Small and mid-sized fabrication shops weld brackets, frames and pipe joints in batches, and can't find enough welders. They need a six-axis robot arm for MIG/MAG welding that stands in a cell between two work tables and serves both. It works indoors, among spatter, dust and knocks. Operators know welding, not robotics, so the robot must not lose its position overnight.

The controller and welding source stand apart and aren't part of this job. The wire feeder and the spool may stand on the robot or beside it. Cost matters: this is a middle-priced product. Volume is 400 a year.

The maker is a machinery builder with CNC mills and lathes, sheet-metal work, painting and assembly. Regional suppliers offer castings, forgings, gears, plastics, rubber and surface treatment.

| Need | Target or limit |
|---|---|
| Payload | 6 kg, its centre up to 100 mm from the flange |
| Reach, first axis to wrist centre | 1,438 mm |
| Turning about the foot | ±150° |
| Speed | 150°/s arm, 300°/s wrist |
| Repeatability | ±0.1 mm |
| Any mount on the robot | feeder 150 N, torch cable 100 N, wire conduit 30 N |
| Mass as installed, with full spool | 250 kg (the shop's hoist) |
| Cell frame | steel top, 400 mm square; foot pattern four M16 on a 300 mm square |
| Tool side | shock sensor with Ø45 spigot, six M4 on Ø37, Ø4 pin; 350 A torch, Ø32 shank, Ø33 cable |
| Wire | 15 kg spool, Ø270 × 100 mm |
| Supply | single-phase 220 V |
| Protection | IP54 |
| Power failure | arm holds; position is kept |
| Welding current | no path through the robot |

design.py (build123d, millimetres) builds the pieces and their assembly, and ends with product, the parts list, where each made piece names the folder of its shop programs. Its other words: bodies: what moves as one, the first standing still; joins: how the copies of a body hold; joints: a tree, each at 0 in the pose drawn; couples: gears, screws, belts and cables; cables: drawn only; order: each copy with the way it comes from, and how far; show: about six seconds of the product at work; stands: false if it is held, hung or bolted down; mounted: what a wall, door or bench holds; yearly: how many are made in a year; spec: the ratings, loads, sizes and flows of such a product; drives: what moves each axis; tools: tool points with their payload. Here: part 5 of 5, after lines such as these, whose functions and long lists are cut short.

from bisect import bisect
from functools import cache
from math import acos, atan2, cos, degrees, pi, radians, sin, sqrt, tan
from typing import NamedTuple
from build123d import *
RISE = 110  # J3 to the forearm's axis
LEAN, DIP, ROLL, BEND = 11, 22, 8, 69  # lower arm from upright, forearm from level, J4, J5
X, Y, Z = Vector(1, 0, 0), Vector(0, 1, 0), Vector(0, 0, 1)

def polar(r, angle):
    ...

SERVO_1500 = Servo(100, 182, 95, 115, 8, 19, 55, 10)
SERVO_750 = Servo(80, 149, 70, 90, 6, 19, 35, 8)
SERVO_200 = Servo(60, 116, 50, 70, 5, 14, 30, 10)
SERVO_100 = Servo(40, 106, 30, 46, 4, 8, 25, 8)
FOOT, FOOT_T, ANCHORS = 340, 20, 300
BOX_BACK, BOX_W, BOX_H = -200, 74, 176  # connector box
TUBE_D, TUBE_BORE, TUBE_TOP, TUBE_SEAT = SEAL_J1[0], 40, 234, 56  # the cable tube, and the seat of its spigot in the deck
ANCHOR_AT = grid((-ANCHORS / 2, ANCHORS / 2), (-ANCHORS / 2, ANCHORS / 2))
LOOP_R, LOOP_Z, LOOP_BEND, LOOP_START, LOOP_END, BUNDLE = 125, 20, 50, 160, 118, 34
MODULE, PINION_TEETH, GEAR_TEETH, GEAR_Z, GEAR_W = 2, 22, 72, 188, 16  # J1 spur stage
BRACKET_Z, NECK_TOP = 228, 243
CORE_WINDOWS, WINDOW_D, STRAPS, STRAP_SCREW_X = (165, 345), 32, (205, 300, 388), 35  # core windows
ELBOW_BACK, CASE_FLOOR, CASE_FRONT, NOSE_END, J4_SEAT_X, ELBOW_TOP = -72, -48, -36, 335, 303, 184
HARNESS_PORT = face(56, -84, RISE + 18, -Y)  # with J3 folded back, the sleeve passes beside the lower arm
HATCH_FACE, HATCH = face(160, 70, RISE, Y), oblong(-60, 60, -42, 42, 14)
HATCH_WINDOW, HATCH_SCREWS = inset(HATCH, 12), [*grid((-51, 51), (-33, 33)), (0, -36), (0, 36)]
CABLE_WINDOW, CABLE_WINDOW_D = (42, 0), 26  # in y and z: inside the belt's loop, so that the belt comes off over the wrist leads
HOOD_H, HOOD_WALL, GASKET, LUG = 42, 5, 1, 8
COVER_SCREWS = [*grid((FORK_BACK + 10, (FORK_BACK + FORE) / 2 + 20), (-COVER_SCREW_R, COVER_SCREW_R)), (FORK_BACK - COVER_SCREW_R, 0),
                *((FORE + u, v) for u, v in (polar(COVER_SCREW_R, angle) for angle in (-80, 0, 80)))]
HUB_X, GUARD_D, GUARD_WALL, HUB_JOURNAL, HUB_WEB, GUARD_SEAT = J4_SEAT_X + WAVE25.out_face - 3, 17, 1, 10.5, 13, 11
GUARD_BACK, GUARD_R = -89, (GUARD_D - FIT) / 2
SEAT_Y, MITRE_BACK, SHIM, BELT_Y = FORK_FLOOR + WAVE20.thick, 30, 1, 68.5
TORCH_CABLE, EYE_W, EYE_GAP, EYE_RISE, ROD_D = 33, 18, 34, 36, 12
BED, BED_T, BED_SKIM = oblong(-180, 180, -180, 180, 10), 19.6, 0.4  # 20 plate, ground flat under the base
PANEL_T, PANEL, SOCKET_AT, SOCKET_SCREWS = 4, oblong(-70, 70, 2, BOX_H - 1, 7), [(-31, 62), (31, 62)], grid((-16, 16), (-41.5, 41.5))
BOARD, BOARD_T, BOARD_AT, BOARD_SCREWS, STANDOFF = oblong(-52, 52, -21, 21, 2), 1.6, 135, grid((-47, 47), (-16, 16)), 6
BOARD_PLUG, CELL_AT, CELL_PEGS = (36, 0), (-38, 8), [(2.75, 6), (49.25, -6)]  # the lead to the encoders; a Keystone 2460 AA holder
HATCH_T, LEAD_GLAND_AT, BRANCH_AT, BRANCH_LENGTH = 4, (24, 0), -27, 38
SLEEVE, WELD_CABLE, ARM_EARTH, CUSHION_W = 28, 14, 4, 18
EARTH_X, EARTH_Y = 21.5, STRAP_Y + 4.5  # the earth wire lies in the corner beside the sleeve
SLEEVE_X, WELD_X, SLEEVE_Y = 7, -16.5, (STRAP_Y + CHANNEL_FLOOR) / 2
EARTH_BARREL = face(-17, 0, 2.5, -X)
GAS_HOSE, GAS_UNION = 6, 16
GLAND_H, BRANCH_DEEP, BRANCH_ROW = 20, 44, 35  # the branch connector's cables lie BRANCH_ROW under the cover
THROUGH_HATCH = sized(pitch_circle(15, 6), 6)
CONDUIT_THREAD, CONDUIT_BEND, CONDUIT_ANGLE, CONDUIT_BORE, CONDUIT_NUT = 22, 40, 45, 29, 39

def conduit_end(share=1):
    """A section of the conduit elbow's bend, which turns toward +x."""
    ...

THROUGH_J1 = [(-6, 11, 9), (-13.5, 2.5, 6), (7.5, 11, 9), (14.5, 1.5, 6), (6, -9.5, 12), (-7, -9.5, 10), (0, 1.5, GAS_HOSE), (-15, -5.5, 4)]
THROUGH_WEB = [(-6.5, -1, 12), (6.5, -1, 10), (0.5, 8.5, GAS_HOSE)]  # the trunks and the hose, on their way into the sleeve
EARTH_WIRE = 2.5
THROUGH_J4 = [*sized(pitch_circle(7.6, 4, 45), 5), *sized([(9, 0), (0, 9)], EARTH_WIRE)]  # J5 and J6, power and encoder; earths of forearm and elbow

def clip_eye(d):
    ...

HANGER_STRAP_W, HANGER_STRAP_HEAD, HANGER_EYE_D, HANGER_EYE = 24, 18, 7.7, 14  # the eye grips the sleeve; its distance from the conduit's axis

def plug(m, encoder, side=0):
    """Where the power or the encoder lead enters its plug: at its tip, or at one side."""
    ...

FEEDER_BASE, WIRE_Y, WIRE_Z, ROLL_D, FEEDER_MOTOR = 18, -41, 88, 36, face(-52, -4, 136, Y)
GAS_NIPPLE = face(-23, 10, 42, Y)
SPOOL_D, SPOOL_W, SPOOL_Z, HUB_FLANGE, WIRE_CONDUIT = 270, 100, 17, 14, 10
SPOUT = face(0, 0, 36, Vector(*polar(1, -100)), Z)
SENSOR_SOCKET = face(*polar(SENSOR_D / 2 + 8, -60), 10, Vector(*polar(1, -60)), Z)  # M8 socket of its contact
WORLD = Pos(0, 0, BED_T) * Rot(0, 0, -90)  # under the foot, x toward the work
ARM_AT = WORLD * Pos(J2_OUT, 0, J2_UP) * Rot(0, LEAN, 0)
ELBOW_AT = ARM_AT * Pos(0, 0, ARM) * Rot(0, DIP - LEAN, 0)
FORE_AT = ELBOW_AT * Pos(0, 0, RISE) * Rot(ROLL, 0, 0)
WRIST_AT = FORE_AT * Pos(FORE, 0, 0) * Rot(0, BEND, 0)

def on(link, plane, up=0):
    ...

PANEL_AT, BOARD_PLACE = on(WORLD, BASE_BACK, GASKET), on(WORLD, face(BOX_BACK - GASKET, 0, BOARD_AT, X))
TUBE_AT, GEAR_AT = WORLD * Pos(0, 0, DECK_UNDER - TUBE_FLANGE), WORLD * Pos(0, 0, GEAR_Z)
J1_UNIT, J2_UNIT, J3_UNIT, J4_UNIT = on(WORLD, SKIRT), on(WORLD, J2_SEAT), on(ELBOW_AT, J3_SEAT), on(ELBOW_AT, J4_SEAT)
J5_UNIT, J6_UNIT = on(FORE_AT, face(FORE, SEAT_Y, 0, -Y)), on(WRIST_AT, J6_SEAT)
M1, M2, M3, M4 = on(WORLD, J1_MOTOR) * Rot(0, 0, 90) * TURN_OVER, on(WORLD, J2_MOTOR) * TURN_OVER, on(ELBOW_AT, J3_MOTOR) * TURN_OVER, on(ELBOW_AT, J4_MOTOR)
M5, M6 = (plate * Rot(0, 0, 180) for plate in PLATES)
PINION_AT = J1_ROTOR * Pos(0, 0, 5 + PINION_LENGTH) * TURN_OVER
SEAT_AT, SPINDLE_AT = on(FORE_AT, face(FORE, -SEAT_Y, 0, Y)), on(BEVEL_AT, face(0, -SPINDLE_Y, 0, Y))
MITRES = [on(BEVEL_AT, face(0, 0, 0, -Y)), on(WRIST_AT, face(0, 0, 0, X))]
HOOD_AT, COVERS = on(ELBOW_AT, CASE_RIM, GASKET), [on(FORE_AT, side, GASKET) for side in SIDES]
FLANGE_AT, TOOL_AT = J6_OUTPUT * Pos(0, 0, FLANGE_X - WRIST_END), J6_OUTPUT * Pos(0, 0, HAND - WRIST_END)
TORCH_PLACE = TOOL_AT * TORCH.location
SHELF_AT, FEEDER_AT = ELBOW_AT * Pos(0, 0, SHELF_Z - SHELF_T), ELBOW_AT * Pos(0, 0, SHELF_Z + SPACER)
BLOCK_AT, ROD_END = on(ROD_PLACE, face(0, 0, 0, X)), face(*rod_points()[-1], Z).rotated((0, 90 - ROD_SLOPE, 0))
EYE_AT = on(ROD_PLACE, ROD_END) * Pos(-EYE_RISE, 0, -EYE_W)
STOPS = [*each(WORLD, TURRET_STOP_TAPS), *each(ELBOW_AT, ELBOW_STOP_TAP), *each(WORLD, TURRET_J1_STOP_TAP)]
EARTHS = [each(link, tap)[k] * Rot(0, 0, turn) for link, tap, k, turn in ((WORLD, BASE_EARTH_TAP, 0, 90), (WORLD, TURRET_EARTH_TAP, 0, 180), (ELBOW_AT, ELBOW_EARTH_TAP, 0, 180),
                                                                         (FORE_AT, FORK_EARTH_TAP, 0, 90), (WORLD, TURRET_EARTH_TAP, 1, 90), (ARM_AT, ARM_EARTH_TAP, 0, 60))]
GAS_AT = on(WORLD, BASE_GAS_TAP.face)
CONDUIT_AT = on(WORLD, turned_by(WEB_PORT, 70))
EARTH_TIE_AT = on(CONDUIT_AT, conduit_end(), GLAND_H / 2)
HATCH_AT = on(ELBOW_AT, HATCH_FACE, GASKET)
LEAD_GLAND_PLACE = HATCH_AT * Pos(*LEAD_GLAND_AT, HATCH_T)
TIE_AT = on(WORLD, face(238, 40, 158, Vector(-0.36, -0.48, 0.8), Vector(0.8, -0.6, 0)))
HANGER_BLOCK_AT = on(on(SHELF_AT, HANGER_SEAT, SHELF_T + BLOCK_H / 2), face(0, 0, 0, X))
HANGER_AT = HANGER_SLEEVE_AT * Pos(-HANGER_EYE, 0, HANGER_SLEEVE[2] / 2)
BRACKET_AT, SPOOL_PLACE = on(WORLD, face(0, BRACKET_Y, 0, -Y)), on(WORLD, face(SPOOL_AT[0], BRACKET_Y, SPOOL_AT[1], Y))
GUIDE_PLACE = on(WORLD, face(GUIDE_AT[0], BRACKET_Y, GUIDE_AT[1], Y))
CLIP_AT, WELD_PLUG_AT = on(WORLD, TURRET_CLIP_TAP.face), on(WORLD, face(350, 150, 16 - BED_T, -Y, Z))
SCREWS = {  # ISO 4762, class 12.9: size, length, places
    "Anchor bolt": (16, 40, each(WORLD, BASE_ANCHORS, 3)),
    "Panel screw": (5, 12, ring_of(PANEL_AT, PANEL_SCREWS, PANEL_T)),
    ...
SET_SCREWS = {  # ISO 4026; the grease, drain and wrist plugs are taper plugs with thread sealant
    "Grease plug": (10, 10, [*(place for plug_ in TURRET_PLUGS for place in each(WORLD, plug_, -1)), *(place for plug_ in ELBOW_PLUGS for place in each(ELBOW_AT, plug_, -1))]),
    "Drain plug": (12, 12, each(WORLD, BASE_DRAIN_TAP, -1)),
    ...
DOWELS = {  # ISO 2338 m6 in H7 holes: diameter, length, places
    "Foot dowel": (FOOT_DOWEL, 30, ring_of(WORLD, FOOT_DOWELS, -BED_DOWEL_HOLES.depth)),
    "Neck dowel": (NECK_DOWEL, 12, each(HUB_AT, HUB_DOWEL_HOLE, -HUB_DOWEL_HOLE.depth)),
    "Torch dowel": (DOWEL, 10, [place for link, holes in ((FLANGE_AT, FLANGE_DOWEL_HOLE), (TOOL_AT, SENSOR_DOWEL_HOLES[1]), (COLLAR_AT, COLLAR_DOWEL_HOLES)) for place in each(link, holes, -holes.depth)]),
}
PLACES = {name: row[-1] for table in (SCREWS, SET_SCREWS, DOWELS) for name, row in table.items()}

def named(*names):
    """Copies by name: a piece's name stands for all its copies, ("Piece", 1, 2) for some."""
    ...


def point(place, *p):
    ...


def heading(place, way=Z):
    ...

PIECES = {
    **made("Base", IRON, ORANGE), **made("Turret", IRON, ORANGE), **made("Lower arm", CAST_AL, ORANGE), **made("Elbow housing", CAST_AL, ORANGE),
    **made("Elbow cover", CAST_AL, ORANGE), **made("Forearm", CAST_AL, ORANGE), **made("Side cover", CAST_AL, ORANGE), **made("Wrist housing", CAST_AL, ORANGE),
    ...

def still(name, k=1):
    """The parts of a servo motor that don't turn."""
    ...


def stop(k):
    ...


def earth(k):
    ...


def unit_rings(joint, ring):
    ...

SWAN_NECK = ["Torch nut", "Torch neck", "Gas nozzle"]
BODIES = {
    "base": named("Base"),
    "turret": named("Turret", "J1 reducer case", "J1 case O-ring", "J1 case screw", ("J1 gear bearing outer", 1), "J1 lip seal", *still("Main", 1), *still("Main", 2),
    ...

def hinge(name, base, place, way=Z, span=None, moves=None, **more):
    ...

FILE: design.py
# J2 counts from upright and J3 from square to the lower arm, both forward and down.
# These are the arm's own ranges; with the torch cable on, a program uses less of J4, J5 and J6
JOINTS = [
    hinge("J1", "base", J1_UNIT, -Z, [-165, 165], "turret"),
    hinge("J2", "turret", J2_UNIT, -Z, [-75 - LEAN, 135 - LEAN], "lower arm"),
    hinge("J3", "lower arm", J3_UNIT, -Z, [-170 - DIP + LEAN, 83 - DIP + LEAN], "elbow"),
    hinge("J4", "elbow", J4_UNIT, Z, [-180 - ROLL, 180 - ROLL], "forearm"),
    hinge("J5", "forearm", WRIST_AT, Y, [-130 - BEND, 130 - BEND], "wrist"),
    hinge("J6", "wrist", J6_UNIT, Z, [-360, 360], "tool"),
    hinge("J1 input", "turret", GEAR_AT), hinge("J1 rotor", "turret", PINION_AT), hinge("J2 rotor", "turret", M2, -Z), hinge("J3 rotor", "elbow", M3, -Z),
    hinge("J4 input", "elbow", J4_UNIT), hinge("J4 rotor", "elbow", M4, -Z), hinge("J5 input", "forearm", J5_UNIT, -Z), hinge("J5 rotor", "forearm", M5),
    hinge("J6 input", "wrist", J6_UNIT), hinge("J6 shaft", "wrist", MITRES[0] * Pos(0, 0, MITRE_BACK)), hinge("J6 rotor", "forearm", M6),
    hinge("spool", "turret", SPOOL_PLACE * Pos(0, 0, SPOOL_Z), holds_by=named("Hub spindle", "Hub sleeve")),
]


def geared(follows, drive, ratio, *between, **more):
    return {"follows": follows, "drive": drive, "ratio": ratio, "between": named(*between), **more}


def belted(follows, drive, belt_, *between):
    return {"follows": follows, "drive": drive, "belt": named(belt_)[0], "between": named(*between)}


COUPLES = [
    geared("J1 input", "J1", -32.54, "J1 reducer input", "J1 reducer carrier", unit=True), geared("J1 rotor", "J1 input", -GEAR_TEETH / PINION_TEETH, "Pinion", "Centre gear"),
    geared("J2 rotor", "J2", 121, "J2 reducer input", "J2 reducer carrier", unit=True), geared("J3 rotor", "J3", -121, "J3 reducer input", "J3 reducer carrier", unit=True),
    geared("J4 input", "J4", -50, "J4 wave generator", "J4 reducer output", unit=True), belted("J4 rotor", "J4 input", "J4 belt", "J4 motor pulley", "J4 pulley"),
    geared("J5 input", "J5", -80, "J5 wave generator", "J5 reducer output", unit=True), belted("J5 rotor", "J5 input", "J5 belt", ("Wrist pulley", 1), ("Wrist pulley", 3)),
    geared("J6 input", "J6", -50, "J6 wave generator", "J6 reducer output", unit=True), geared("J6 shaft", "J6 input", -1, ("Mitre gear", 1), ("Mitre gear", 2)),
    # J5 rolls the mitre pair, so the J6 motor also turns once with each turn of J5; this couple leaves that share out
    belted("J6 rotor", "J6 shaft", "J6 belt", ("Wrist pulley", 2), ("Wrist pulley", 4)),
]


def drive(joint, name, k, rated, peak, speed, **more):
    return {"joint": joint, "by": named((f"{name} motor", k), (f"{name} rotor", k)), "rated": rated, "peak": peak, "speed": speed, "brake": True, **more}


# the lesser of motor x ratio x efficiency and the reducer's own rating
DRIVES = [drive("J1", "Main", 1, 405, 1215, 175), drive("J2", "Main", 2, 412, 1029, 175), drive("J3", "J3", 1, 167, 412, 185),
          drive("J4", "J4", 1, 27, 69, 330), drive("J5", "Wrist", 1, 18, 51, 360), drive("J6", "Wrist", 2, 11, 23, 600, **{"with": "J5"})]


def joined(how, *pairs):
    return [[*named(a, b), how] for a, b in pairs]


JOINS = [
    *joined("press", *((("J1 gear bearing inner", k), "J1 reducer input") for k in (1, 2)), ("J4 shaft bearing inner", "J4 shaft"), ("Guard bearing outer", "J4 pulley"), ("J5 bearing inner", "Bearing seat"),
            *((("Bevel bearing inner", k), "Bevel shaft") for k in (1, 2))),
    *joined("press", ("J1 lip seal", "Turret"), ("J4 lip seal", "Elbow housing"), ("J5 lip seal", "Forearm"), ("J6 lip seal", "Wrist cap"), ("Trough plug", "Turret"), ("Root plug", "Forearm"),
            *((("Core plug", k), "Lower arm") for k in (1, 2)), ("J1 grommet", "Turret"), ("Web grommet", "Conduit elbow"), ("J4 grommet", "Elbow housing")),
    *joined("press", *((("Foot dowel", k), "Mounting plate") for k in (1, 2)), ("Neck dowel", "J4 hub"),
            *((("Torch dowel", k), piece) for k, piece in enumerate(("Tool flange", "Shock sensor", "Shock sensor", "Torch clamp", "Torch clamp"), 1))),
    *joined("glue", ("Guard tube", "J4 hub")),  # retaining compound
    *joined("glue", *((("Harness cushion", k + 1), ("Harness strap", k + 1)) for k in range(len(STRAPS)))),
    *joined("glue", ("Arm wrap", "Lower arm"), ("Forearm wrap", "Forearm")),  # held by adhesive tape
    *joined("clamp", ("Torch clamp", "Torch jacket"), (("Rod holder", 1), "Support rod"), (("Rod holder", 2), "Hanger rod")),
    *joined("tie", ("Earth tie", "Conduit elbow")),
]


# ---------------------------------------------------------------- order of assembly
def put(place, way, travel, *names):
    return {"put": [n for name in names for n in ([name] if name[0] == "@" else named(name))], "from": heading(place, way), "travel": travel}


def start(*names):
    return {"put": named(*names)}


def group(name, *steps):
    return {"group": name, "steps": sequence(*steps)}


def sequence(*steps):
    return [s for step in steps for s in (step if isinstance(step, list) else [step])]


def screw_in(*names):
    """Screws and dowels go in along their axes; those that are parallel, in one step."""
    steps = {}
    for copy in named(*names):
        name, k = copy.rsplit("-", 1)
        length = (SCREWS | SET_SCREWS | DOWELS)[name][1]
        way = heading(PLACES[name][int(k) - 1])
        steps.setdefault((name, *(round(v, 3) for v in way)), {"put": [], "from": way, "travel": length + 12})["put"].append(copy)
    return list(steps.values())


def in_place(how, *names):
    return [{"put": named(name), "in_place": how} for name in names]


def motor_parts(name, k=1):
    return [*still(name, k), (f"{name} rotor", k)]


def rings(name, k=1):
    return (f"{name} inner", k), (f"{name} outer", k)


def cycloidal(joint, place, *on_input):
    """The input gear is delivered loose; one that carries pieces gets them on the bench, before it goes in."""
    body, gear = (f"{joint} reducer case", f"{joint} reducer carrier"), f"{joint} reducer input"
    first = [start(*body), group(f"{joint} input gear", start(gear), *on_input), put(place, -Z, 40, f"@{joint} input gear")] if on_input else start(*body, gear)
    return group(f"{joint} reducer", first, put(place, -Z, 50, f"{joint} case O-ring"), put(place, Z, 20, f"{joint} carrier O-ring"))


def stop_steps(k):
    pin, buffer, screw = stop(k)
    return [group(f"stop {k}", start(pin), put(STOPS[k - 1], -Z, 50, buffer)), put(STOPS[k - 1], Z, 30, f"@stop {k}"), *screw_in(screw)]


def earth_steps(k):
    lug, screw = earth(k)
    return [put(EARTHS[k - 1], Z, 10, lug), *screw_in(screw)]


def strap_steps(k):
    return [group(f"strap {k}", start(("Harness strap", k)), put(WORLD, Y, 10, ("Harness cushion", k))), put(WORLD, -Y, 45, f"@strap {k}")]


def strain_wave(joint):
    return f"{joint} reducer case", f"{joint} reducer output", f"{joint} wave generator", *unit_rings(joint, "inner"), *unit_rings(joint, "outer")


def wrist_motor(k, place):
    return [group(f"wrist motor {k}", start(*motor_parts("Wrist", k)), put(place, Z, 30, ("Motor plate", k)), screw_in(("Wrist motor screw", *range(4 * k - 3, 4 * k + 1))),
                  put(place, Z, 30, ("Wrist pulley", k)), screw_in(("Pulley set screw", k + 2))),
            put(place, Z, 140, f"@wrist motor {k}"), put(place, Z, 30, ("Motor plate washer", *range(3 * k - 2, 3 * k + 1))), *screw_in(("Motor plate screw", *range(3 * k - 2, 3 * k + 1)))]


def side_cover(k):
    count = len(COVER_SCREWS)
    return [put(COVERS[k - 1], Z, 30, ("Cover gasket", k)), put(COVERS[k - 1], Z, 40, ("Side cover", k)), *screw_in(("Side cover screw", *range(count * (k - 1) + 1, count * k + 1)))]


# The input gears of J2 and J3 are screwed to their motors first, and go in and come out with them; as parts of the bought reducers they are listed with those
ORDER = sequence(
    start("Base"), earth_steps(1), put(GAS_AT, Z, 25, "Gas union"), screw_in("Drain plug"), put(WORLD, -Z, 45, "Loop clip"), screw_in(("Clip screw", 2)),
    group("cable tube", start("Cable tube"), in_place("opened", "Tube O-ring")), put(WORLD, -Z, 260, "@cable tube"), screw_in("Tube screw"),
    group("turret", start("Turret"), put(WORLD, -Z, 90, "J1 lip seal"), stop_steps(4),
          cycloidal("J1", J1_UNIT, put(WORLD, Z, 40, "Centre gear"), screw_in("Gear screw"), put(WORLD, Z, 20, *rings("J1 gear bearing", 1)), put(WORLD, -Z, 20, *rings("J1 gear bearing", 2))),
          put(WORLD, -Z, 90, "@J1 reducer"), screw_in("J1 case screw"),
          {"put": named("Conduit elbow"), "path": [heading(WORLD, -Y * (CONDUIT_THREAD + 1)), heading(WORLD, Vector(0, -110, 72))]},
          {"put": named("Conduit nut"), "path": [heading(WORLD, Y * 18), heading(WORLD, Vector(45, 0, 15)), heading(WORLD, Y * 120)]},
          put(CONDUIT_AT, -Z, 50, "Web grommet"), earth_steps(2), earth_steps(5), screw_in(("Grease plug", 1, 2, 3, 4))),
    put(WORLD, Z, 150, "@turret"), screw_in("J1 carrier screw"), put(WORLD, Z, 20, "J1 grommet"),
    put(WORLD, -Z, 10, "Foot O-ring"), group("mounting plate", start("Mounting plate"), screw_in("Foot dowel")), put(WORLD, -Z, 40, "@mounting plate"),
    [put(WORLD, Z, 60, (name, k + 1)) for k in range(len(ANCHOR_AT)) for name in ("Anchor washer", "Anchor bolt")],
    group("J1 motor", start(*motor_parts("Main", 1)), put(M1, Z, 60, "Pinion"), put(M1, Z, 10, "Pinion washer"), screw_in("Pinion screw")),
    put(WORLD, Z, 20, ("Motor O-ring", 1)), put(WORLD, Z, 90, "@J1 motor"), screw_in("J1 motor screw"),
    cycloidal("J2", J2_UNIT), put(J2_UNIT, Z, 110, "@J2 reducer"), screw_in("J2 case screw"),
    put(M2, -Z, 20, ("Motor O-ring", 2)), put(M2, -Z, 80, *motor_parts("Main", 2)), screw_in("J2 motor screw", ("Input gear screw", 1)),
    stop_steps(1), stop_steps(2), put(WORLD, X, 15, "Trough plug"), put(WORLD, X, 15, "Cable clip"), screw_in(("Clip screw", 1)),
    put(WORLD, -Y, 40, "Lower arm"), put(WORLD, -Y, 60, "J2 pressure ring"), screw_in("J2 arm screw"), earth_steps(6), put(WORLD, -Y, 50, "Core plug"),
    group("elbow", start("Elbow housing"), screw_in(("Grease plug", 5, 6)),
          cycloidal("J3", J3_UNIT), put(J3_UNIT, Z, 90, "@J3 reducer"), screw_in("J3 case screw"),
          put(M3, -Z, 60, "J3 motor O-ring"), put(M3, -Z, 100, *motor_parts("J3")), screw_in("J3 motor screw", ("Input gear screw", 2)),
          stop_steps(3),
          group("J4 motor", start(*motor_parts("J4")), put(M4, Z, 35, "J4 motor pulley"), screw_in(("Pulley set screw", 1))), put(M4, -Z, 45, "@J4 motor"),
          put(M4, Z, 35, "J4 motor washer"), screw_in("J4 motor screw"), put(M4, -Z, 12, "J4 motor nut"), put(WORLD, -Y, 20, "Harness gland"),
          put(J4_UNIT, -Z, 40, "J4 grommet"), earth_steps(3),
          group("J4 reducer", start(*strain_wave("J4")), put(J4_UNIT, -Z, 30, "J4 shaft"), screw_in("Shaft set screw"), put(J4_UNIT, -Z, 390, "Shaft shield"), put(J4_UNIT, -Z, 45, *rings("J4 shaft bearing"))),
          put(J4_UNIT, Z, 430, "@J4 reducer"), screw_in("J4 case screw"),
          group("J4 pulley", start("J4 pulley"), put(J4_UNIT, Z, 35, *rings("Guard bearing"))), put(J4_UNIT, -Z, 35, "@J4 pulley"), screw_in(("Pulley set screw", 2)),
          in_place("wound", "J4 belt"), put(J4_UNIT, Z, 20, "J4 lip seal")),
    put(WORLD, Y, 30, "@elbow"), put(WORLD, -Y, 60, "J3 pressure ring"), screw_in("J3 arm screw"),
    group("forearm", start("Forearm"), earth_steps(4), put(J5_UNIT, -Z, 35, "J5 lip seal"),
          group("J4 hub", start("J4 hub"), screw_in("Neck dowel"), put(J4_UNIT, -Z, 20, "Guard tube")), put(J4_UNIT, -Z, 20, "@J4 hub"), screw_in("Neck screw")),

    put(J4_UNIT, Z, 440, "@forearm"), screw_in("J4 hub screw"), put(FORE_AT, X, 30, "Root plug"),
    put(FORE_AT, X, 120, "Wrist housing"), screw_in("Wrist plug"), put(J5_UNIT, -Z, 50, *strain_wave("J5")), screw_in("J5 case screw", "J5 output screw"),
    group("bevel drive", start("Bearing seat"), put(SEAT_AT, Z, 15, *rings("J5 bearing")),
          group("bevel shaft", start("Bevel shaft"), put(SEAT_AT, Z, 55, *rings("Bevel bearing", 1))), put(SEAT_AT, -Z, 60, "@bevel shaft"), put(SEAT_AT, Z, 30, *rings("Bevel bearing", 2)),
          put(SEAT_AT, Z, 25, "Shim"), put(SEAT_AT, Z, 25, ("Mitre gear", 1)), screw_in(("Mitre set screw", 1))),
    put(SEAT_AT, -Z, 70, "@bevel drive"), screw_in("Seat screw"), put(J6_UNIT, Z, 15, "J6 case O-ring"),
    group("J6 reducer", start(*strain_wave("J6")), put(J6_UNIT, -Z, 25, ("Mitre gear", 2)), screw_in(("Mitre set screw", 2))), put(J6_UNIT, Z, 55, "@J6 reducer"), screw_in("J6 case screw"),
    group("wrist cap", start("Wrist cap"), put(J6_UNIT, Z, 15, "J6 lip seal")), put(J6_UNIT, Z, 35, "@wrist cap"), screw_in("Cap screw"),
    put(J6_UNIT, Z, 20, "Tool flange"), screw_in("Flange screw"),
    put(M5, Z, 30, ("Wrist pulley", 3)), put(M6, Z, 30, ("Wrist pulley", 4)), screw_in(("Pulley set screw", 5, 6)),
    wrist_motor(1, M5), wrist_motor(2, M6), in_place("wound", "J5 belt", "J6 belt"), side_cover(1), side_cover(2),
    put(HOOD_AT, Z, 30, "Elbow gasket"), put(HOOD_AT, Z, 40, "Elbow cover"), screw_in("Elbow cover screw"),
    group("hatch", start("Hatch cover"), put(HATCH_AT, Z, 20, "Lead gland"), put(HATCH_AT, -Z, 12, "Lead gland nut"), put(HATCH_AT, -Z, 15, "Branch connector"), screw_in(("Hatch screw", 7, 8))),
    put(HATCH_AT, Z, 15, "Hatch gasket"), put(HATCH_AT, Z, 55, "@hatch"), screw_in(("Hatch screw", *range(1, len(HATCH_SCREWS) + 1))),
    *(strap_steps(k + 1) for k in range(len(STRAPS))), screw_in("Strap screw"),
    group("connector plate", start("Connector plate"), put(PANEL_AT, Z, 10, "Socket gasket"), put(PANEL_AT, Z, 25, "Socket"), screw_in("Socket screw"), put(BOARD_PLACE, Z, 10, "Standoff"), put(BOARD_PLACE, Z, 15, "Battery board"), screw_in("Board screw")),
    put(PANEL_AT, Z, 15, "Panel gasket"), put(PANEL_AT, Z, 40, "@connector plate"), screw_in("Panel screw"),
    put(ELBOW_AT, Z, 15, "Plate spacer"),
    group("feeder", start("Feeder plate"), put(ELBOW_AT, -Z, 18, "Insulating bush"), put(ELBOW_AT, Z, 10, "Insulating spacer"), put(ELBOW_AT, Z, 20, "Wire feeder"),
          put(ELBOW_AT, -Z, 10, "Feeder washer"), screw_in("Feeder screw"), *(put(ELBOW_AT, -Y, 50, ("Feeder roll", k)) for k in (1, 2)), put(ELBOW_AT, X, 40, "Torch socket"),
          group("cable support", start("Support rod"), put(EYE_AT, Z, 35, "Rod nut"), put(EYE_AT, Z, 25, "Cable ring"), put(EYE_AT, -X, 20, "Keeper sleeve"), screw_in("Keeper screw"),
                put(BLOCK_AT, -Z, 60, ("Rod holder", 1))), put(ELBOW_AT, Z, 20, "@cable support"), screw_in(("Holder screw", 1, 2))),
    put(ELBOW_AT, Z, 25, "@feeder"), put(ELBOW_AT, Z, 10, "Feeder plate washer"), screw_in("Feeder plate screw"),
    group("conduit hanger", start("Hanger rod"), put(HANGER_AT, Z, 10, ("Hanger washer", 1)), put(HANGER_AT, Z, 10, "Hanger sleeve"), put(HANGER_AT, Z, 30, "Conduit strap"),
          put(HANGER_AT, Z, 10, ("Hanger washer", 2)), screw_in("Hanger screw"), put(HANGER_BLOCK_AT, Z, 60, ("Rod holder", 2))),
    put(ELBOW_AT, Y, 60, "@conduit hanger"), screw_in(("Holder screw", 3, 4)),
    group("spool holder", start("Spool bracket"), put(WORLD, Y, 15, "Conduit holder"), put(WORLD, Y, 140, "Hub spindle", "Hub sleeve"), screw_in("Spindle screw")),
    put(WORLD, Y, 60, "@spool holder"), screw_in("Bracket screw"), put(WORLD, Y, 130, "Spool", "Welding wire"), put(WORLD, Y, 25, "Hub nut"),
    screw_in(("Torch dowel", 1)), put(TOOL_AT, Z, 15, "Shock sensor"), screw_in("Sensor screw", ("Torch dowel", 2, 3)), put(TOOL_AT, Z, 15, "Torch arm"), screw_in(("Torch arm screw", 1, 2)),
    group("torch clamp", start("Torch clamp"), screw_in(("Torch dowel", 4, 5))), put(TORCH_PLACE, X, 15, "@torch clamp"), screw_in(("Torch arm screw", 3, 4)),
    put(TORCH_PLACE, -Z, 140, "Torch body", "Torch jacket"), screw_in("Clamp screw"),
    put(TORCH_PLACE, Z, 20, *SWAN_NECK),
    in_place("wound", "Arm wrap", "Forearm wrap"), in_place("tied", "Cable tie", "Earth tie"), put(WORLD, Z, 40, "Welding plug"),
)


# ---------------------------------------------------------------- cables
def run(body, place, *points):
    """Points of a cable's way on one body; a fourth entry fixes its heading there."""
    return [[body, point(place, *p[:3]), heading(place, p[3]) if len(p) > 3 else None] for p in points]


def cable(d, *runs, finish="black rubber"):
    way = [p for r in runs for p in r]
    for k, p in enumerate(way):
        ahead, behind = Vector(way[min(k + 1, len(way) - 1)][1]) - Vector(p[1]), Vector(p[1]) - Vector(way[max(k - 1, 0)][1])
        p[2] = p[2] or [round(v, 4) for v in sum((v.normalized() for v in (ahead, behind) if v.length), Vector()).normalized()]
    return {"d": d, "finish": finish, "through": way}


def into_plug(body, motor, m, encoder, side=0):
    return run(body, motor, (*plug(m, encoder, side), -Y * side if side else -X))


SOCKET_BACK = BOX_BACK - 2 * GASKET - PANEL_T + 18


def slack_loop(u, v):
    """From the clip, once round the room under the deck and up into the J1 tube: J1's 165 degrees twist 0.96 m of cable."""
    ahead, left = Vector(*polar(1, LOOP_START)), Vector(*polar(1, LOOP_START + 90))
    up, inward = (0.88 * Vector(u, v).dot(way) for way in (ahead, left))  # the bundle lies closer than in the grommet
    bend = (LOOP_R ** 2 - LOOP_BEND ** 2) / (2 * LOOP_R)
    first, centre = LOOP_START + degrees(atan2(bend, LOOP_BEND)), ahead * LOOP_BEND + left * bend
    arcs = [*((Vector(), LOOP_R, LOOP_END + 360 + (first - LOOP_END - 360) * k / 6) for k in range(7)), *((centre, bend, first + (LOOP_START - 90 - first) * k / 2) for k in (1, 2))]
    return run("base", WORLD, *((*(c + Vector(*polar(r - inward, angle), LOOP_Z + up)), Vector(*polar(1, angle - 90))) for c, r, angle in arcs), (u, v, LOOP_Z + LOOP_BEND, Z))


def up_j1(k, y, z, *runs, source=None, **more):
    """A cable from a connector on the base, or a hose from its source, through the slack loop, up the J1 tube and on."""
    u, v, d = THROUGH_J1[k]
    return cable(d, source or run("base", WORLD, (SOCKET_BACK, y, z, X)), run("base", WORLD, (-120, 42 + y / 2, z - 8)), slack_loop(u, v),
                 run("turret", WORLD, (u, v, TUBE_TOP, Z), (u, v, NECK_TOP + 3, Z)), *runs, **more)


BRANCH_BACK, BRANCH_FRONT, BRANCH_Y = *(HATCH_FACE.origin.X + BRANCH_AT + way * BRANCH_LENGTH / 2 for way in (-1, 1)), HATCH_FACE.origin.Y + GASKET - BRANCH_ROW


def in_elbow(k):
    """From the harness gland into the elbow, and over the shaft's shield."""
    (x, y, z), (u, v, _) = HARNESS_PORT.origin, THROUGH_WEB[k]
    return run("elbow", ELBOW_AT, (x + u, y + 6, z + v, Y), (x + u + 4, -12, z + v + 14))


def trunk(k, y, z):
    return cable(THROUGH_WEB[k][2], in_elbow(k), run("elbow", ELBOW_AT, (BRANCH_BACK, BRANCH_Y + y, RISE + z, X)))


def through_hatch(k):
    u, v, _ = THROUGH_HATCH[k]
    return run("elbow", LEAD_GLAND_PLACE, (u, v, -12, Z), (u, v, GLAND_H, Z))


def to_left_side(k):
    """From the branch connector, out through the lead gland."""
    u, v, _ = THROUGH_HATCH[k]
    return run("elbow", ELBOW_AT, (BRANCH_FRONT, BRANCH_Y + 2 - 0.7 * u, RISE - 1.5 * v, X)) + through_hatch(k)


def to_belt_case(k):
    """From the branch connector, beside the shield, and back through the grommet in the bulkhead."""
    u, v, _ = THROUGH_J4[k]
    y, z = CABLE_WINDOW[0] + u, RISE + CABLE_WINDOW[1] + v
    return run("elbow", ELBOW_AT, (BRANCH_BACK, BRANCH_Y + u, RISE - 15 + v, -X), (-32, y, z, -X), (CASE_FLOOR - 3, y, z, -X))


def to_wrist(k):
    """On from there, round under the cover, and forward through the guard tube; the earth wire lies in the middle."""
    u, v, d = THROUGH_J4[k]
    y, z = CABLE_WINDOW[0] + u, RISE + CABLE_WINDOW[1] + v
    u, v = (0, 0) if d == EARTH_WIRE else (u, v)
    return (to_belt_case(k) + run("elbow", ELBOW_AT, (-82, y, z, -X), (-104, y / 2, (z + RISE) / 2), (GUARD_BACK + 2, u, RISE + v, X), (0, u, RISE + v, X))
            + run("forearm", FORE_AT, (HUB_X + HUB_WEB, u, v, X)))


def into_lug(body, k, way=-Z):
    return run(body, on(EARTHS[k], EARTH_BARREL), (0, 0, 0, way))


def to_sleeve(k, *crest):
    """Over a crest to the grommet in the pedestal's web, and round the conduit elbow into the sleeve."""
    u, v, _ = THROUGH_WEB[k]
    return (run("turret", WORLD, (*crest, Vector(0.35, -1, 0).normalized())) + run("turret", CONDUIT_AT, (u, v, -CONDUIT_THREAD, Z))
            + run("turret", on(CONDUIT_AT, conduit_end(0)), (u, v, 0, Z)) + run("turret", on(CONDUIT_AT, conduit_end()), (u, v, 0, Z)))


def to_wrist_motor(k, motor, encoder, side):
    tip = Vector((FORE_AT.inverse() * motor * Pos(*plug(SERVO_100, encoder, side))).position)
    up = 1 if tip.Z > 0 else -1
    return cable(THROUGH_J4[k][2], to_wrist(k), run("forearm", FORE_AT, (tip.X - 60, tip.Y / 3, 28 * up), (tip.X - 20, tip.Y * 0.75, 29 * up, X)), into_plug("forearm", motor, SERVO_100, encoder, side))


TORCH_WAY = [("elbow", FEEDER_AT, (16, WIRE_Y, WIRE_Z, X)), ("elbow", FEEDER_AT, (112, -42, 65)), ("elbow", FEEDER_AT, (222, -43, 43)), ("elbow", FEEDER_AT, (350, -45, 67)),
             ("elbow", EYE_AT, (0, 0, EYE_W / 2, Z)), ("forearm", ELBOW_AT, (700, -44, 318)), ("forearm", ELBOW_AT, (790, -36, 272)), ("forearm", ELBOW_AT, (820, -22, 196)), ("tool", TOOL_AT, (101, 0, -76))]


FLOOR_LOOP = [(384, 310), (410, 460), (320, 550), (230, 460), (232, 320)]  # the welding cable's slack for J1


def to_torch():
    return [p for step in TORCH_WAY for p in run(*step)]


# Supply, from the controller's cabinet through the two sockets on the base:
#   motor power, three phases and earth from six drives at 220 V: J1, J2 8.2 A (25 A peak, 1.5 mm2 on doubled pins), J3 4.1 A (12 A, 0.75 mm2), J4 1.5 A, J5, J6 1.1 A (4.5 A, 0.3 mm2)
#   earth, from the power socket to screws of its own in base, turret, elbow and forearm, from the turret across J2 to the lower arm, and in each power lead to the motor's frame
#   brakes, 24 V from the drives' brake outputs, a pair in each power lead: J1, J2 0.8 A, J3 0.42 A, J4 0.36 A, J5, J6 0.3 A
#   encoders, 5 V 0.15 A and RS-485 from each drive, with 3.6 V 0.1 mA each from the fused battery board, in the six encoder leads
#   feeder motor 24 V 3.5 A, gas valve 24 V 0.3 A and the shock sensor's break contact, in the signal trunk and the feeder lead; the sensor's lead goes on inside the torch cable
#   the cabinet holds the mains breaker, and its drives trip on overload; the stop buttons, the gate switch and the shock sensor open its safety relay, which cuts the drives and drops the brakes
# From the welding source: 350 A at 32 V and 60% duty, in 50 mm2 to the feeder and on in the torch cable; it returns by the work's own lead.
# From the gas cylinder: 20 l/min, by the union on the base and a hose beside the trunks to the feeder's valve, and on in the torch cable.
# The trunks and the hose go unbroken through the sleeve; each stretch is listed by itself, simplified. The trunks end in the branch connector behind the elbow's hatch, where the leads
# of J3 to J6 and of the feeder plug in. Trunks and leads are threaded with their crimp contacts on, and these then click into the plugs and the Han inserts
CABLES = [
    up_j1(0, 25, 52, run("turret", WORLD, (-40, -12, 296), (-140, -52, 300), (-158, -32, 323)), into_plug("turret", M1, SERVO_1500, False)),
    up_j1(1, -25, 52, run("turret", WORLD, (-52, -22, 330), (-132, -48, 380), (-144, -16, 411)), into_plug("turret", M1, SERVO_1500, True)),
    up_j1(2, 39, 50, run("turret", WORLD, (22, 6, 340), (24, 14, 425)), into_plug("turret", M2, SERVO_1500, False)),
    up_j1(3, -39, 50, run("turret", WORLD, (40, 40, 330), (40, 88, 425)), into_plug("turret", M2, SERVO_1500, True)),
    up_j1(4, 31, 38, to_sleeve(0, 21, -45, 282)),  # power trunk for J3 to J6
    up_j1(5, -31, 38, to_sleeve(1, 23, -46, 293)),  # signal trunk
    up_j1(6, 0, 26, to_sleeve(2, 30, -32, 288), source=run("base", GAS_AT, (0, 0, -GAS_UNION, -Z)) + run("base", WORLD, (-148, 30, 24))),  # gas hose
    cable(4, run("base", WORLD, (SOCKET_BACK, 31, 78, X), (-104, 54, 76)), into_lug("base", 0), finish="green plastic"),  # earth of the base
    up_j1(7, 20, 42, run("turret", WORLD, (-34, -28, 270), (-56, -42, 242)), into_lug("turret", 1), finish="green plastic"),  # earth of the turret
    cable(ARM_EARTH, into_lug("turret", 4, Z), run("turret", WORLD, (-82, -120, 252), (-30, -134, 264)), run("turret", EARTH_TIE_AT, *((0, (CONDUIT_NUT + ARM_EARTH) / 2, z, Z) for z in (-8, 8))),
          run("turret", WORLD, (60, -239, 363)), run("lower arm", ARM_AT, (0, -256, 10), (EARTH_X, EARTH_Y, 150, Z), (EARTH_X, EARTH_Y, STRAPS[0] + CUSHION_W / 2, Z)),
          into_lug("lower arm", 5), finish="dark green plastic"),  # earth of the lower arm: it bends on the sleeve, between its tie and the first cushion
    cable(EARTH_WIRE, to_belt_case(5), run("elbow", ELBOW_AT, (-62, 51, RISE + 9), (-52, 71, RISE + 15), (-50, 71, RISE + 28)), into_lug("elbow", 2),
          finish="green plastic"),  # earth of the elbow: it lies on the bulkhead where it passes the belt
    cable(EARTH_WIRE, to_wrist(4), run("forearm", FORE_AT, (440, 10, 0), (478, 34, 4), (482, 54, 12), (474, 62, 28), (462, 58, 29)), into_lug("forearm", 3), finish="green plastic"),  # earth of the forearm
    cable(3, run("base", BOARD_PLACE, (*BOARD_PLUG, STANDOFF + BOARD_T + 6, Z), (20, -20, 28)), run("base", WORLD, (SOCKET_BACK, -31, 88, -X)), finish="red plastic"),  # battery lead
    cable(SLEEVE, run("turret", on(CONDUIT_AT, conduit_end()), (0, 0, 0, Z), (0, 0, GLAND_H, Z)), run("turret", WORLD, (76, -230, 388)),
          run("lower arm", ARM_AT, (-4, -240, 10), (SLEEVE_X, SLEEVE_Y, 150, Z), (SLEEVE_X, SLEEVE_Y, 410, Z), (10, -236, 520), (38, -222, 622)),
          run("elbow", on(ELBOW_AT, HARNESS_PORT), (0, 0, GLAND_H + 8, -Z), (0, 0, -6, -Z)), finish="#2c2c30 rubber"),  # the trunks and the hose in their sleeve
    trunk(0, 3, 17), trunk(1, 0, 4),
    cable(6, to_left_side(0), run("elbow", ELBOW_AT, (196, 126, 76), (160, 80, 14)), into_plug("elbow", M3, SERVO_750, False)),
    cable(6, to_left_side(1), run("elbow", ELBOW_AT, (182, 132, 66), (136, 108, 8)), into_plug("elbow", M3, SERVO_750, True)),
    cable(6, to_left_side(3), run("elbow", ELBOW_AT, (146, 168, 118), (54, 188, 114)), into_plug("elbow", M4, SERVO_200, False)),
    cable(6, to_left_side(2), run("elbow", ELBOW_AT, (160, 150, 104), (100, 176, 106)), into_plug("elbow", M4, SERVO_200, True)),
    cable(6, to_left_side(5), run("elbow", ELBOW_AT, (160, 132, 170), (10, 136, 295)), run("elbow", on(FEEDER_AT, FEEDER_MOTOR), (0, 0, 98, -Z))),  # feeder lead
    cable(GAS_HOSE, in_elbow(2), run("elbow", ELBOW_AT, (104, 18, RISE + 35), (160, 24, RISE + 29)), through_hatch(4),
          run("elbow", ELBOW_AT, (148, 120, 166), (30, 80, 231)), run("elbow", on(FEEDER_AT, GAS_NIPPLE), (0, 0, 0, -Z))),  # gas hose
    to_wrist_motor(0, M5, False, 1), to_wrist_motor(1, M5, True, 1), to_wrist_motor(2, M6, False, 1), to_wrist_motor(3, M6, True, 1),
    cable(TORCH_CABLE, to_torch(), run("tool", TOOL_AT, (70, 0, 30)), run("tool", TORCH_PLACE, (0, 0, 0, Z)), finish="#2c2c30 rubber"),
    cable(4, to_torch(), run("tool", TOOL_AT, (84, -12, -28), (48, -50, 4)), run("tool", on(TOOL_AT, SENSOR_SOCKET), (0, 0, 0, -Z))),  # shock sensor lead
    cable(WIRE_CONDUIT, run("turret", on(GUIDE_PLACE, SPOUT), (0, 0, 26, Z)), run("turret", WORLD, (-226, 206, 694), (0, 466, 1010)), run("elbow", WORLD, (110, 500, 1155), (262, 404, 1217), (473, 202, 1176), (578, 156, 1290)),
          run("elbow", HANGER_AT, *((0, 0, way * HANGER_STRAP_W / 2, -Z) for way in (1, -1))),
          run("elbow", FEEDER_AT, (-137, 197, 229), (-271, 140, 157), (-281, 21, 107), (-182, WIRE_Y, WIRE_Z, X))),  # wire conduit; its bow between spool and strap is the slack for J2 and J3
    cable(WELD_CABLE, run("base", WELD_PLUG_AT, (0, 0, 0, -Z)), run("base", WORLD, *((*p, WELD_CABLE / 2 - BED_T) for p in FLOOR_LOOP), (250, 200, 0), (262, 100, 64)), run("turret", TIE_AT, (0, 0, -8, Z), (0, 0, 8, Z)),
          run("turret", CLIP_AT, (*clip_eye(WELD_CABLE), -X)), run("turret", WORLD, (170, -100, 254), (128, -186, 290), (40, -238, 350)),
          run("lower arm", ARM_AT, (-28, -234, 10), (WELD_X, SLEEVE_Y, 150, Z), (WELD_X, SLEEVE_Y, 420, Z), (-56, -214, 560)), run("elbow", ELBOW_AT, (-150, -116, 120), (-112, -92, 200), (-42, -96, 265)),
          run("elbow", FEEDER_AT, (-30, -58, WIRE_Z - 8, Y))),  # welding cable; 1.1 m lie free between its plug and the tie, enough to go round the foot at each end of J1
]


def pose(seconds, *angles, **more):
    return {"move": {f"J{k + 1}": angle for k, angle in enumerate(angles)}, "seconds": seconds, **more}


SEAM = [(-85, -6.9, 7.4, 14.4, -24.2, -40), (-75.5, -10.9, 11.5, 3.6, -28.9, -20), (-66, -12.2, 12.7, -8, -30.3, 0), (-56.5, -10.9, 11.5, -19.6, -28.9, 20), (-47, -6.9, 7.4, -30.4, -24.2, 40)]
FILLET = [(78.6, -13.4, 9.2, -16.1, -15.1, 48), (80.5, -7.7, 3, -10.5, -13.5, 16), (83.5, -7.7, 3, -5.5, -13.5, -16), (85.4, -13.4, 9.2, 0.1, -15.1, -48)]
SHOW = [pose(0.9, -85, -16, -4, 14, -12, -40), pose(0.4, *SEAM[0]), *(pose(0.4, *p, steady=True) for p in SEAM[1:]), pose(0.4, -47, -22, -6, -20, -40, 40),
        pose(1, 78.6, -24, -6, -16, -8, 48), pose(0.4, *FILLET[0]), *(pose(0.35, *p, steady=True) for p in FILLET[1:]), pose(1, 0, 0, 0, 0, 0, 0)]

product = {
    "name": "Six-axis MIG/MAG welding robot, 6 kg, 1.44 m",
    "yearly": 400,
    "pieces": PIECES, "bodies": BODIES, "joins": JOINS, "joints": JOINTS, "couples": COUPLES, "drives": DRIVES,
    "tools": [{"on": "Tool flange-1", "at": point(TOOL_AT), "payload_kg": 6}],
    "cables": CABLES, "order": ORDER, "show": SHOW,
    "stands": False, "mounted": named("Mounting plate"),
    # mass: an estimate, 150 kg for the arm, 24 kg for feeder, torch, brackets and a full spool, and 20 kg for the mounting plate
    "spec": {"grams": 194000, "ip": 54, "volts": 220, "mates": [["Base-1", f"holes {ANCHORS}"]],
             "loads": [{"on": "Feeder plate-1", "newtons": 150, "way": [0, 0, -1]}, {"on": "Cable ring-1", "newtons": 100, "way": [0, 0, -1]},
                       {"on": "Hanger sleeve-1", "newtons": 30, "way": [0, 0, -1]}]},
}
